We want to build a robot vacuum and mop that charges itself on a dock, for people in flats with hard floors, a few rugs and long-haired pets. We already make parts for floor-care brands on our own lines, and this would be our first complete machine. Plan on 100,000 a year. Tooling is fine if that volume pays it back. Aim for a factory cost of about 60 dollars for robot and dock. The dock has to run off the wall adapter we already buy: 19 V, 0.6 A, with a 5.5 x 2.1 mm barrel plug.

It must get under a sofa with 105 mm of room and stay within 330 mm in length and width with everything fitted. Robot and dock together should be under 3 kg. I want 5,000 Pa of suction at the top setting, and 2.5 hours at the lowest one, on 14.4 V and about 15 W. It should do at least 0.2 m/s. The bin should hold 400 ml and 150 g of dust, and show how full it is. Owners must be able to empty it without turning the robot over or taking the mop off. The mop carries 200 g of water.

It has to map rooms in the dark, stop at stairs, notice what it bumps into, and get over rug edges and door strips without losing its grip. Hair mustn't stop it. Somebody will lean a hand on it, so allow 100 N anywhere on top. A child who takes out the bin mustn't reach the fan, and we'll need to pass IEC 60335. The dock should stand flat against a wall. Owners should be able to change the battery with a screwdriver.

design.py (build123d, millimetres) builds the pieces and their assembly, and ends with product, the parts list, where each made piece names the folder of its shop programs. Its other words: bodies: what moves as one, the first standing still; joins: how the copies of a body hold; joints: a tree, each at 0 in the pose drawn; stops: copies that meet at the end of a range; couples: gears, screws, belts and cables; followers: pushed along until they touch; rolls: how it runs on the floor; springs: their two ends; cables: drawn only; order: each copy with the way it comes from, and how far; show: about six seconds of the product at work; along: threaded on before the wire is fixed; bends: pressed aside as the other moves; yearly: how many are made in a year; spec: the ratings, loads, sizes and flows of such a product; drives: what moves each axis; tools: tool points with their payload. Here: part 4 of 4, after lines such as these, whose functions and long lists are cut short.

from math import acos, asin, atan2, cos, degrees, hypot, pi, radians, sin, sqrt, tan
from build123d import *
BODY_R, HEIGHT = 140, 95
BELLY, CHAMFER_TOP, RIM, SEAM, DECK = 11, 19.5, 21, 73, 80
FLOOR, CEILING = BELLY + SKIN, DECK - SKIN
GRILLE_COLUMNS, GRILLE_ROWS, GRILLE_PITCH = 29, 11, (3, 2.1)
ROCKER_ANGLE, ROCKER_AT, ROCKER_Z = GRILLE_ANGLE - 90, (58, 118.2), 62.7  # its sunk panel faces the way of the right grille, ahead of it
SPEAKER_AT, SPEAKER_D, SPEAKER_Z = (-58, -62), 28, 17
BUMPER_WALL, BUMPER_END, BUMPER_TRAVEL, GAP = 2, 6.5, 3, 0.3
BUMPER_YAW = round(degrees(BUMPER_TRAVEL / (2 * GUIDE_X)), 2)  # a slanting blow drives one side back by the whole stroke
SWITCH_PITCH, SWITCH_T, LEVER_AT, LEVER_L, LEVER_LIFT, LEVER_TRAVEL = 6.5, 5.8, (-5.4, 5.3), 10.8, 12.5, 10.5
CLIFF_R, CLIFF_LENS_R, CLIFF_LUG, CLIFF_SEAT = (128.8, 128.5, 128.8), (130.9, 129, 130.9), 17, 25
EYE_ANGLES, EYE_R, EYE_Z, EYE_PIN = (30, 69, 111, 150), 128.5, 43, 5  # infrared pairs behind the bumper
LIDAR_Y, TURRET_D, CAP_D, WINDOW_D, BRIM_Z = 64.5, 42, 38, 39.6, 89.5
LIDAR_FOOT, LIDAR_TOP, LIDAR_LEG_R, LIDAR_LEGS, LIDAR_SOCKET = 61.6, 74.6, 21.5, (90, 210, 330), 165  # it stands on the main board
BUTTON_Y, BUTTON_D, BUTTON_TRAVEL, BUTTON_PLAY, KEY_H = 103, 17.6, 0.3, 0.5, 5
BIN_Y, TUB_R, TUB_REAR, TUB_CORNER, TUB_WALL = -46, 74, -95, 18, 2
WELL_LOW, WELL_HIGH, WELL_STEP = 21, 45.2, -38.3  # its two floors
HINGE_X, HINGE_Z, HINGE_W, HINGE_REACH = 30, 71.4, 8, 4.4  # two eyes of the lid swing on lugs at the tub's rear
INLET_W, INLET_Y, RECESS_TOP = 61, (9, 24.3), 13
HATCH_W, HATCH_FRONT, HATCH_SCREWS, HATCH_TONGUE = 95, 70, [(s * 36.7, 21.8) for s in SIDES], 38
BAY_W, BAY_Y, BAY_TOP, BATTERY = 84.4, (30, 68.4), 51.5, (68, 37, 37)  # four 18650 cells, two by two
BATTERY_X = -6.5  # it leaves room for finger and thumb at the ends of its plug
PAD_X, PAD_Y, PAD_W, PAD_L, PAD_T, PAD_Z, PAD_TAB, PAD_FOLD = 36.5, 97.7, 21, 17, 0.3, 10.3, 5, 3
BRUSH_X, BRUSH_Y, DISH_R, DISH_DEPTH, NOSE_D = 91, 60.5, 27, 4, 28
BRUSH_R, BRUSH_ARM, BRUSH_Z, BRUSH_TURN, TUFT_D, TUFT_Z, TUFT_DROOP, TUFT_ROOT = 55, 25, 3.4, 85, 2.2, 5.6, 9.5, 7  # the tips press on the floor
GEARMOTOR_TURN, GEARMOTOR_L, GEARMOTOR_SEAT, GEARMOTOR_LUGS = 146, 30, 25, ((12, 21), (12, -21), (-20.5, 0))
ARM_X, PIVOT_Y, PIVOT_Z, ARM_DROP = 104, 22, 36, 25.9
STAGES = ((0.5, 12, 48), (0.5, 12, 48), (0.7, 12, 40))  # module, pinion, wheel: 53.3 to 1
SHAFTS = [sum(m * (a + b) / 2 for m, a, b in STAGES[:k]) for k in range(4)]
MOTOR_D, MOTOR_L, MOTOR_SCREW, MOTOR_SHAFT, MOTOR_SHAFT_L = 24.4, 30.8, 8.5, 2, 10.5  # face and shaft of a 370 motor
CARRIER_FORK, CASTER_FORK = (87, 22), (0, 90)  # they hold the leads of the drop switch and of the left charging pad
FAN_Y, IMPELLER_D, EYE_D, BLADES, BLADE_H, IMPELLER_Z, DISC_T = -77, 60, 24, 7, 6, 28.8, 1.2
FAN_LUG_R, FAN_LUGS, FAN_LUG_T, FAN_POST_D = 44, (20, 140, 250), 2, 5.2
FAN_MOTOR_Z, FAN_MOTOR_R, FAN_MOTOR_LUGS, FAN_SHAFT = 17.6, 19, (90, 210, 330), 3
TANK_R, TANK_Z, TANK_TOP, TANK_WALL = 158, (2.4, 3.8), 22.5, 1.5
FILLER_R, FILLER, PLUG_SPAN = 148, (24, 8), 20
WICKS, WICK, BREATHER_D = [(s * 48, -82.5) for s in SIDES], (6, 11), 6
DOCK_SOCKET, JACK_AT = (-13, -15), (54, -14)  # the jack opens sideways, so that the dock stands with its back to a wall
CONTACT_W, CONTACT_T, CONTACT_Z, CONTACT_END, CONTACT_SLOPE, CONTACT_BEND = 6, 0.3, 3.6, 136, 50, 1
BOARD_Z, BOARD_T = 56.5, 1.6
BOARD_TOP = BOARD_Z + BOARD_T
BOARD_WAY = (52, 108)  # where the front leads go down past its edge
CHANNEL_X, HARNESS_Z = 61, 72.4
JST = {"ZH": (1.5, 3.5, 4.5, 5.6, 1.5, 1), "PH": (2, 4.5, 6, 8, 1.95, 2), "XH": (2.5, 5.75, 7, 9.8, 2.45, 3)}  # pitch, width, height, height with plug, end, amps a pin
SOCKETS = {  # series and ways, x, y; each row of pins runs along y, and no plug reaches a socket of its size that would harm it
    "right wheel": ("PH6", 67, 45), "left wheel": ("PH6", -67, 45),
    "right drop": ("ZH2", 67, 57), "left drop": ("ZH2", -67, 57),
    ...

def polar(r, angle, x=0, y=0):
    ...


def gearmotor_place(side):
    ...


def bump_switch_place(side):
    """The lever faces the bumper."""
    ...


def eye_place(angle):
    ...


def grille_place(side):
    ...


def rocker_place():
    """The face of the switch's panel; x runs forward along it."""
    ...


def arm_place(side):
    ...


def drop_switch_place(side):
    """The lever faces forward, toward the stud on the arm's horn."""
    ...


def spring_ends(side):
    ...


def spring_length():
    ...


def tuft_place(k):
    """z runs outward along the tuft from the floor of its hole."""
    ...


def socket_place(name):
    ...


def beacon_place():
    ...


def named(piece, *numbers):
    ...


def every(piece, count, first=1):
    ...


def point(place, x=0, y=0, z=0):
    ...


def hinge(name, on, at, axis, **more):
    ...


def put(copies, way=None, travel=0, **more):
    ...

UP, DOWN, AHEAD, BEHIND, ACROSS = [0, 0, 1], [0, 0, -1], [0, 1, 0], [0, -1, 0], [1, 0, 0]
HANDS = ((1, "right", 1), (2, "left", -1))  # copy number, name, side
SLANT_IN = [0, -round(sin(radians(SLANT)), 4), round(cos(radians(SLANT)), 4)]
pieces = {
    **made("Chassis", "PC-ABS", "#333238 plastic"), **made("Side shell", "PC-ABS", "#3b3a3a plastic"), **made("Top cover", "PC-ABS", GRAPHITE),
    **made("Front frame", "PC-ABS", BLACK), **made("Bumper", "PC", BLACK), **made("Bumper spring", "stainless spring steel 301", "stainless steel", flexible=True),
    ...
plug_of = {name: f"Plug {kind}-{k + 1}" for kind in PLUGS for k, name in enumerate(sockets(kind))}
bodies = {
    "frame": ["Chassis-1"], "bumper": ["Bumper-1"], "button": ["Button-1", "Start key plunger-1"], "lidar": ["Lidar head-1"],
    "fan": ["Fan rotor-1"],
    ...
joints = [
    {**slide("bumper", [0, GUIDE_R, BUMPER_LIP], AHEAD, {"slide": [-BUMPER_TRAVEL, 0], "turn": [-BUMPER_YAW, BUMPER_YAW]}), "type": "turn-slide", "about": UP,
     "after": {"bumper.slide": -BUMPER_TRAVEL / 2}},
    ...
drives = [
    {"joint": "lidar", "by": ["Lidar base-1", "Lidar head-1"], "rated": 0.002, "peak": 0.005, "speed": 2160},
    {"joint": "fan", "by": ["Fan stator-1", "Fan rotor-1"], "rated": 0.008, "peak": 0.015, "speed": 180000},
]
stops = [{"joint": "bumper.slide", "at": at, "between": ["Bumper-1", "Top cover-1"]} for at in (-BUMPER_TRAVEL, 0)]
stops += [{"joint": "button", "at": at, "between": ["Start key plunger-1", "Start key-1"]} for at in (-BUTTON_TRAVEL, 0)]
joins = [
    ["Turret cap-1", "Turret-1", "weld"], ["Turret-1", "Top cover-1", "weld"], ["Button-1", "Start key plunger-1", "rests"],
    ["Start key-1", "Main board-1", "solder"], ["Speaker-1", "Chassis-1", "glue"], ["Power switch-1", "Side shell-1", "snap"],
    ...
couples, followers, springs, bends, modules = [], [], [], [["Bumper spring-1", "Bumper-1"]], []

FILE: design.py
for n, hand, side in HANDS:
    arm, case, carrier, out = arm_place(side), f"{hand.title()} gear case-1", f"{hand.title()} wheel carrier-1", [side, 0, 0]
    motor, rotor, pinion, axle, hub = (f"{piece}-{n}" for piece in ("Wheel motor", "Wheel motor rotor", "Motor pinion", "Axle", "Wheel hub"))
    gears, pins, tufts = [f"{which} gear-{n}" for which in ("First", "Second", "Output")], every("Gear pin", 2, 2 * n - 1), every("Tuft", 3, 3 * n - 2)
    motor_screws, cover_screws = every("Motor screw", 2, 2 * n - 1), every("Gear cover screw", 3, 3 * n - 2)
    train = [f"{hand} {name}" for name in ("motor", "first gear", "second gear", "wheel")]
    bodies |= {
        f"{hand} arm": [case, f"Gear cover-{n}", motor, f"Inner bush-{n}", f"Outer bush-{n}", *pins, *motor_screws, *cover_screws],
        train[0]: [rotor, pinion], train[1]: [gears[0]], train[2]: [gears[1]], train[3]: [gears[2], axle, hub, f"Tyre-{n}", f"Axle screw-{n}"],
        f"{hand} brush": [f"Brush peg-{n}", f"Brush hub-{n}", *tufts], f"{hand} drop lever": [f"Switch lever-{n}"], f"{hand} bump lever": [f"Switch lever-{n + 2}"],
    }
    joints += [hinge(f"{hand} arm", "frame", point(arm), ACROSS, range=[0, ARM_DROP], lifted=True), hinge(f"{hand} brush", "frame", [side * BRUSH_X, BRUSH_Y, FLOOR + DISH_DEPTH], [0, 0, side])]
    joints += [hinge(name, f"{hand} arm", point(arm, x), ACROSS) for name, x in zip(train, SHAFTS)]
    joints += [hinge(f"{hand} drop lever", "frame", point(drop_switch_place(side), *LEVER_AT, SWITCH_T / 2), [0, 0, -side], range=[0, LEVER_TRAVEL]),
               hinge(f"{hand} bump lever", "frame", point(bump_switch_place(side), *LEVER_AT, SWITCH_T / 2), [0, 0, -side], range=[0, LEVER_TRAVEL])]
    followers += [{"joint": f"{hand} drop lever", "between": [f"Switch lever-{n}", case], "toward": -1}, {"joint": f"{hand} bump lever", "between": [f"Switch lever-{n + 2}", "Bumper-1"], "toward": -1}]
    couples += [{"follows": train[k], "drive": train[k + 1], "ratio": -STAGES[k][2] / STAGES[k][1], "between": [[pinion, *gears][k], gears[k]]} for k in (2, 1, 0)]
    stops += [{"joint": f"{hand} arm", "at": 0, "between": [case, carrier]}, {"joint": f"{hand} arm", "at": ARM_DROP, "between": [case, "Chassis-1"]}]
    anchor = spring_ends(side)[1]
    springs += [{"copy": f"Wheel spring-{n}", "from": ["frame", point(Pos(anchor))], "to": [f"{hand} arm", point(Pos(anchor), y=spring_length())]}]
    drives += [{"joint": train[3], "by": [motor, rotor], "rated": 0.12, "peak": 0.4, "speed": 540},
               {"joint": f"{hand} brush", "by": [f"Brush gearmotor-{n}", f"Brush peg-{n}"], "rated": 0.03, "peak": 0.08, "speed": 900}]
    joins += [[pinion, rotor, "glue"]]  # retaining compound spares the motor's bearings
    # The axle is knurled, bushes and gear pins are shut in at both ends, and each tuft has a staple
    joins += [[gears[2], axle, "press"], [f"Tyre-{n}", hub, "overmould"], [f"Inner bush-{n}", case, "press"], [f"Outer bush-{n}", f"Gear cover-{n}", "press"],
              *[[pin, case, "press"] for pin in pins], [f"Brush hub-{n}", f"Brush peg-{n}", "snap"], *[[tuft, f"Brush hub-{n}", "press"] for tuft in tufts]]
    inward, brush = [-side, 0, 0], Rot(0, 0, 90 + side * (BRUSH_TURN - 90))
    modules += [
        {"group": f"{hand} shaft", "steps": [put(axle), put(gears[2], out, 15)]},
        {"group": f"{hand} cover", "steps": [put(f"Gear cover-{n}"), put(f"Outer bush-{n}", inward, 8)]},
        {"group": f"{hand} wheel", "steps": [put(hub), put(f"Tyre-{n}", out, 22)]},
        {"group": f"{hand} arm", "steps": [
            put(case), put([f"Inner bush-{n}", *pins], out, 25), put([motor, rotor], inward, 45), put(motor_screws, out, 15), put(pinion, out, 8),
            put(f"@{hand} shaft", out, 32), put(gears[1], out, 16), put(gears[0], out, 12), put(f"@{hand} cover", out, 8), put(cover_screws, out, 12),
            put(f"@{hand} wheel", inward, 24), put(f"Axle screw-{n}", inward, 12)]},
        {"group": f"{hand} brush", "steps": [put(f"Brush hub-{n}"), *[
            put(tuft, (brush * tuft_place(k) * Pos(0, 0, 1)).position - (brush * tuft_place(k)).position, 10) for k, tuft in enumerate(tufts)]]},
    ]

order = [
    *modules,
    {"group": "caster", "steps": [put("Caster swivel-1"), put("Caster stem-1", DOWN, 50), put("Caster roller-1", DOWN, 20), put("Caster pin-1", ACROSS, 36)]},
    {"group": "fan", "steps": [put(["Fan stator-1", "Fan rotor-1"]), put("Fan seal-1", UP, 5), *[put(f"Fan grommet-{k}", (*polar(1, a), 0), 12) for k, a in enumerate(FAN_LUGS, 1)]]},
    {"group": "board", "steps": [put("Main board-1"), put([copy for name, copy in plug_of.items() if name != "battery"], UP, 10), put(plug_of["battery"], DOWN, 10),
                                 put(["Start key-1", "Start key plunger-1"], UP, 10), put(["Lidar base-1", "Lidar head-1"], UP, 12), put(every("Lidar screw", 3), DOWN, 10)]},
    {"group": "turret", "steps": [put("Turret-1"), put("Turret cap-1", UP, 5)]},
    {"group": "cover", "steps": [
        put("Top cover-1"), put("@turret", UP, 6), put("Button-1", DOWN, 15),
        put("Bumper-1", DOWN, 12), put(every("Guide washer", 5), DOWN, 5), put(every("Guide screw", 5), DOWN, 12), put(["Fan seal-2", *named("Bin magnet", 1, 2)], UP, 40)]},
    {"group": "shell", "steps": [put("Side shell-1"), put("Power switch-1", (*polar(1, ROCKER_ANGLE), 0), 18), put(every("Exhaust foam", 2), AHEAD, 15)]},
    {"group": "lid", "steps": [put("Bin lid-1"), put("Bin grip-1", UP, 5), put("Lid seal-1", DOWN, 16)]},
    {"group": "filter", "steps": [put("Filter carrier-1"), put("Filter seal-1", DOWN, 18), put("Pleated filter-1", UP, 20), put("Sponge-1", UP, 8)]},
    {"group": "bin", "steps": [put("Bin tub-1"), put(named("Bin magnet", 3, 4), DOWN, 32), put("Bin flap-1", path=[[5 * v for v in SLANT_IN], [0, 0, 60]]),
                               put("@filter", UP, 30), put("@lid", path=[[0, -2.5, 0], [0, 0, 25]], turn={"at": [0, TUB_REAR - 3, HINGE_Z], "axis": ACROSS, "angle": 12})]},
    {"group": "tank", "steps": [
        put("Tank top-1"), put(named("Tank magnet", 3, 4), UP, 12), put("Tank base-1", DOWN, 6), put([*every("Wick", 2), "Breather-1"], DOWN, 10),
        put(["Hook arc-1", "Hook arc-2", "Hook bar-1"], DOWN, 4), put("Mop cloth-1", DOWN, 4), put("Filler plug-1", UP, 8)]},
    {"group": "beacon", "steps": [put("Dock board-1"), put(["Dock plug-1", "Dock jack-1", "Beam baffle-1"], BEHIND, 10), put(every("Baffle screw", 2), AHEAD, 10)]},
    {"group": "tower", "steps": [put("Dock housing-1"), put("Dock window-1", BEHIND, 6)]},
    {"group": "dock", "steps": [
        put("Dock sole-1"), put(every("Dock contact", 2), UP, 8), put(every("Dock foot", 4), DOWN, 3), put("@beacon", UP, 45),
        put("@tower", UP, 75), put(every("Dock screw", 2), DOWN, 80), put(every("Foot screw", 2), DOWN, 10)]},
    put("Chassis-1"), put(every("Charging pad", 2), DOWN, 10), put(named("Tank magnet", 1, 2), DOWN, 10), put("@caster", DOWN, 46),
    put(every("Cliff sensor", 3), UP, 45), put(every("Cliff screw", 3), UP, 45), put("Speaker-1", UP, 50),
    *[put([f"Brush gearmotor-{n}", f"Brush peg-{n}"], UP, 62) for n in (1, 2)], put(every("Gearmotor screw", 6), UP, 45),
    put("@fan", UP, 55), put(every("Fan washer", 3), UP, 45), put(every("Fan screw", 3), UP, 45),
    put(["@right arm", "@left arm"], UP, 68), put(["Right wheel carrier-1", "Left wheel carrier-1"], UP, 35), put(every("Carrier screw", 8), UP, 38),
    put(every("Wheel spring", 2), UP, 14), *[put([f"Microswitch-{n}", f"Switch lever-{n}"], UP, 48) for n in (1, 2, 3, 4)], put(every("Switch screw", 4), UP, 45),
    put("Bumper spring-1", UP, 35), put("Spring screw-1", UP, 40), put(every("Obstacle sensor", 4), UP, 25), put(every("Sensor screw", 4), UP, 30),
    put("@board", UP, 22), put(every("Board screw", 4), UP, 18), put("Front frame-1", UP, 46), put(every("Frame screw", 4), UP, 42),
    put("@shell", UP, 55), put("@cover", UP, 76), put(every("Case screw", 6), DOWN, 75), put("Port gasket-1", path=[[5 * v for v in SLANT_IN], [0, 0, 60]]),
    put("Battery-1", DOWN, 55), put("Battery hatch-1", path=[[0, -4, 0], [0, 0, -20]], turn={"at": [0, HATCH_FRONT, RECESS_TOP], "axis": ACROSS, "angle": 12}),
    put(every("Hatch screw", 2), DOWN, 18), put("Inlet lip-1", DOWN, 14), put("Lip holder-1", DOWN, 14), put(every("Lip screw", 5), DOWN, 18),
    put("@bin", UP, 65), put(["@right brush", "@left brush"], DOWN, 14), put("@tank", DOWN, 25), put("@dock", AHEAD, 65),
]


def lead(d, colour, *corners, bodies=("frame", "frame")):
    """A cable along straight runs with rounded corners; bodies: what carries it, and what carries its far end."""
    corners = [Vector(*c) for c in corners]
    runs = [b - a for a, b in zip(corners, corners[1:])]
    through = [(corners[0], runs[0])]
    for k, (before, after) in enumerate(zip(runs, runs[1:]), 1):
        room = min(before.length * (0.5 if k > 1 else 1), after.length * (0.5 if k < len(runs) - 1 else 1))
        cut = min(3.2 * d * tan(radians(before.get_angle(after)) / 2), room)
        through += [(corners[k] - before.normalized() * cut, before), (corners[k] + after.normalized() * cut, after)]
    through.append((corners[-1], runs[-1]))
    through = [a for a, b in zip(through, through[1:]) if (a[0] - b[0]).length > 0.5] + through[-1:]
    return {"d": d, "finish": f"{colour} plastic", "through": [
        [bodies[at is through[-1][0]], [round(v, 2) for v in at], [round(v, 3) for v in way.normalized()]] for at, way in through]}


def rise(socket, along=0):
    """Out of a plug of the main board, up to the harness."""
    kind, x, y = SOCKETS[socket]
    return (x, y + along, BOARD_TOP + JST[kind[:2]][3]), (x, y + along, HARNESS_Z)


def drop(x, y, z):
    """From the harness down to z."""
    return (x, y, HARNESS_Z), (x, y, z)


# Rails: battery 14.4 V, 4.2 A at peak, through a 5 A fuse and the rocker switch; 5 V 2 A by a TPS54202, from battery or dock, for lidar, voice and lamp;
# 3.3 V 0.8 A by an AMS1117 for controller, radio and sensors; 19 V 0.6 A from the dock through the pads to a MAX1873T, which holds 0.48 A and 16.8 V by itself.
# In standby two transistors cut off the lidar's 5 V and the 3.3 V of sensors and encoders.
# Wheel motors: a DRV8870 each, limited to 0.49 A (0.4 N m at the wheel), on a pair, and four cores for the Hall encoder.
# Fan: its own driver, 2.4 A, on a pair, a command lead (low is off) and a speed lead.
# Brush motors: an AO3400A each, with shunt and diode, on a pair; the left socket has its poles the other way round, so that both sweep inward.
# Lidar: the radio module's serial port, four cores. Cliff and obstacle sensors: the controller's converter, three cores each.
PAIR = ((1, "red"), (-1, "black"))
cables = [
    *[lead(1.2, colour, *rise("fan", 2.5 * k), *drop(CHANNEL_X + 1.25 * k, 16 + 1.3 * k, 16.3), (CHANNEL_X + 1.25 * k, -48, 16.3),
           (CHANNEL_X + 1.25 * k, FAN_Y - 2 * k, FAN_MOTOR_Z + 2), (21, FAN_Y - 2 * k, FAN_MOTOR_Z + 2)) for k, colour in ((1.5, "red"), (0.5, "black"), (-0.5, "yellow"), (-1.5, "blue"))],
    lead(1.3, "#c9c9c9", *rise("lidar"), *drop(*polar(34, LIDAR_SOCKET, 0, LIDAR_Y), LIDAR_FOOT + 2), (*polar(22, LIDAR_SOCKET, 0, LIDAR_Y), LIDAR_FOOT + 2)),
    lead(1.3, "yellow", *rise("front cliff"), *drop(-BOARD_WAY[0], BOARD_WAY[1], 33.6), (-8, CLIFF_LENS_R[1] - 1.5, 33.6), (-8, CLIFF_LENS_R[1] - 1.5, CLIFF_SEAT + 4)),
]
for k, colour in (*PAIR, (0, "white")):  # a loop beside the pack lets it out of the bay before it is unplugged
    x, y, z = point(socket_place("battery"), 0, 3.75 * k, JST["XH"][3])
    lane, back = x + 1.6 * k, 59.5 + 1.5 * k
    cables.append(lead(1.4, colour, (x, y, z), (x, y, z - 5), (lane, 45, 28), (lane, 45, 15.5), (lane, back, 15.5), (lane, back, 26), (BATTERY_X + BATTERY[0] / 2, back, 42)))
for k, colour in PAIR:
    tab, (way_x, way_y), (socket_x, socket_y) = k * (PAD_X - PAD_W / 2 + 2), BOARD_WAY, DOCK_SOCKET
    over_caster = [] if k > 0 else [(12, CASTER_FORK[1], 35), (-12, CASTER_FORK[1], 35), (tab, PAD_Y, 35)]
    pole, pin = point(rocker_place(), 2.25 + 2.25 * k, 2.1, -12.4 + 0.9 * k), JST["PH"][3] + BOARD_T
    cables += [
        lead(1.2, colour, *rise("charge", 1.25 * k), *drop(way_x, way_y + 1.25 * k, 35), *(over_caster or [(tab, PAD_Y, 35)]), (tab, PAD_Y, FLOOR + PAD_T)),
        lead(1.4, "red", *rise("power", 3.75 * k), (100, 32 + 2 * k, HARNESS_Z), (119 + k, 18 + k, HARNESS_Z), (119 + k, 18 + k, pole[2]), pole),
        lead(1, colour, *rise("speaker", 0.75 * k), *drop(0.7 * k - CHANNEL_X, 16, 16), (0.7 * k - CHANNEL_X, -10, 15.3), (0.7 * k - CHANNEL_X, SPEAKER_AT[1] + 6.5, 15.3)),
        lead(1.2, colour, *[point(beacon_place(), socket_x + k, y, z) for y, z in ((socket_y, pin), (socket_y, pin + 4.4), (CONTACT_Z - 49.6, pin + 4.4))],
             (k * PAD_X, 144, CONTACT_Z + 0.4), (k * PAD_X, CONTACT_END, CONTACT_Z + 0.4), bodies=("dock", "dock")),
    ]
for _, hand, side in HANDS:
    for along, k, colour in ((5, 1, "red"), (3, 0, "black"), (-2, -1, "#c9c9c9")):
        encoder = point(arm_place(side), -9.3, 2 * side * k, -MOTOR_L - 7.2)
        cables.append(lead(1.3, colour, *rise(f"{hand} wheel", along), *drop(side * (52 - 1.6 * k), *encoder[1:]), encoder, bodies=("frame", f"{hand} arm")))
    cables.append(lead(1.3, "yellow", *rise(f"{hand} cliff"), *drop(side * 88, 50, 39), (side * 123, 41.5, 39), (side * 123, 41.5, CLIFF_SEAT + 4)))
    for name, angle, reach, down in ((f"{hand} eye", EYE_ANGLES[0], -18, None), (f"front {hand} eye", EYE_ANGLES[1], -12, (side * 53, 99))):
        behind, socket = (point(eye_place(90 + side * (angle - 90)), -5.5, y, 3) for y in (reach, -4))
        cables.append(lead(1.3, "orange", *rise(name), *(drop(*down, behind[2]) + (behind,) if down else drop(*behind)), socket))
    for k, colour in PAIR:
        pole, z = -2.54 - 2.54 * k, SWITCH_T / 2
        behind, lug = (point(drop_switch_place(side), pole, y, z) for y in (0.6 * k - 9, -5))
        cables += [
            lead(1, colour, *rise(f"{hand} drop", 0.75 * k), *drop(side * (CARRIER_FORK[0] + 0.55 * k), 34, lug[2]), (side * (CARRIER_FORK[0] + 0.55 * k), *behind[1:]), behind, lug),
            lead(1, colour, *rise(f"{hand} bump", 0.75 * k), *drop(*point(bump_switch_place(side), pole, -10, z)), point(bump_switch_place(side), pole, -5, z)),
            lead(1.1, colour, *rise(f"{hand} brush", k), *drop(side * (70 - k), 90 + k, FLOOR + DISH_DEPTH + 32), point(gearmotor_place(side), GEARMOTOR_L + 8 * k, 0, FLOOR + DISH_DEPTH + 32)),
        ]

RUN = 240

product = {
    "name": "Robot vacuum and mop with lidar and charging dock",
    "yearly": 100000,
    "pieces": pieces, "bodies": bodies, "joins": joins, "joints": joints, "stops": stops, "couples": couples, "followers": followers,
    "springs": springs, "bends": bends, "drives": drives, "cables": cables, "order": order,
    "rolls": {"along": AHEAD, "wheels": [["right wheel", "Tyre-1"], ["left wheel", "Tyre-2"], ["caster roller", "Caster roller-1"]]},
    "tools": [{"on": "Bin tub-1", "at": [0, BIN_Y, WELL_HIGH], "payload_kg": 0.15}, {"on": "Tank top-1", "at": [0, -115, BELLY], "payload_kg": 0.2}],
    "show": [
        {"move": {"button": -BUTTON_TRAVEL}, "seconds": 0.2}, {"move": {"button": 0}, "seconds": 0.2},
        {"move": {"roll": -RUN / 2, "dock": RUN / 2, "lidar": 720}, "seconds": 1.2},
        {"move": {"roll": -RUN, "dock": RUN, "lidar": 1440, "fan": 2160, "right brush": 720, "left brush": 720}, "seconds": 1.5, "steady": True},
        {"move": {"roll": -RUN / 3, "dock": RUN / 3, "lidar": 2520, "fan": 5040, "right brush": 1800, "left brush": 1800}, "seconds": 2, "steady": True},
        {"move": {"bumper.slide": -BUMPER_TRAVEL}, "seconds": 0.2}, {"move": {"bumper.slide": -BUMPER_TRAVEL / 2, "bumper.turn": -BUMPER_YAW}, "seconds": 0.2},
        {"move": {"bumper.slide": 0, "bumper.turn": 0}, "seconds": 0.2},
        {"move": {"roll": 0, "dock": 0, "lidar": 2880}, "seconds": 1},
    ],
    # Watts and hours are those of the lowest suction; at the highest it draws about 45 W.
    "spec": {"size": [None, None, HEIGHT], "grams": 2490, "volts": 14.4, "watts": 15, "run_hours": 2.5, "flows": [
        {"of": "air", "bar": 0.05, "in": [0, sum(INLET_Y) / 2, FLOOR], "out": point(grille_place(1), 0, GRILLE_PITCH[1], 127), "bore": 9},
        {"of": "water", "bar": 0, "in": [0, -FILLER_R, TANK_TOP - 8], "out": [*WICKS[0], TANK_Z[1] + 3.5], "bore": 4}]},
}
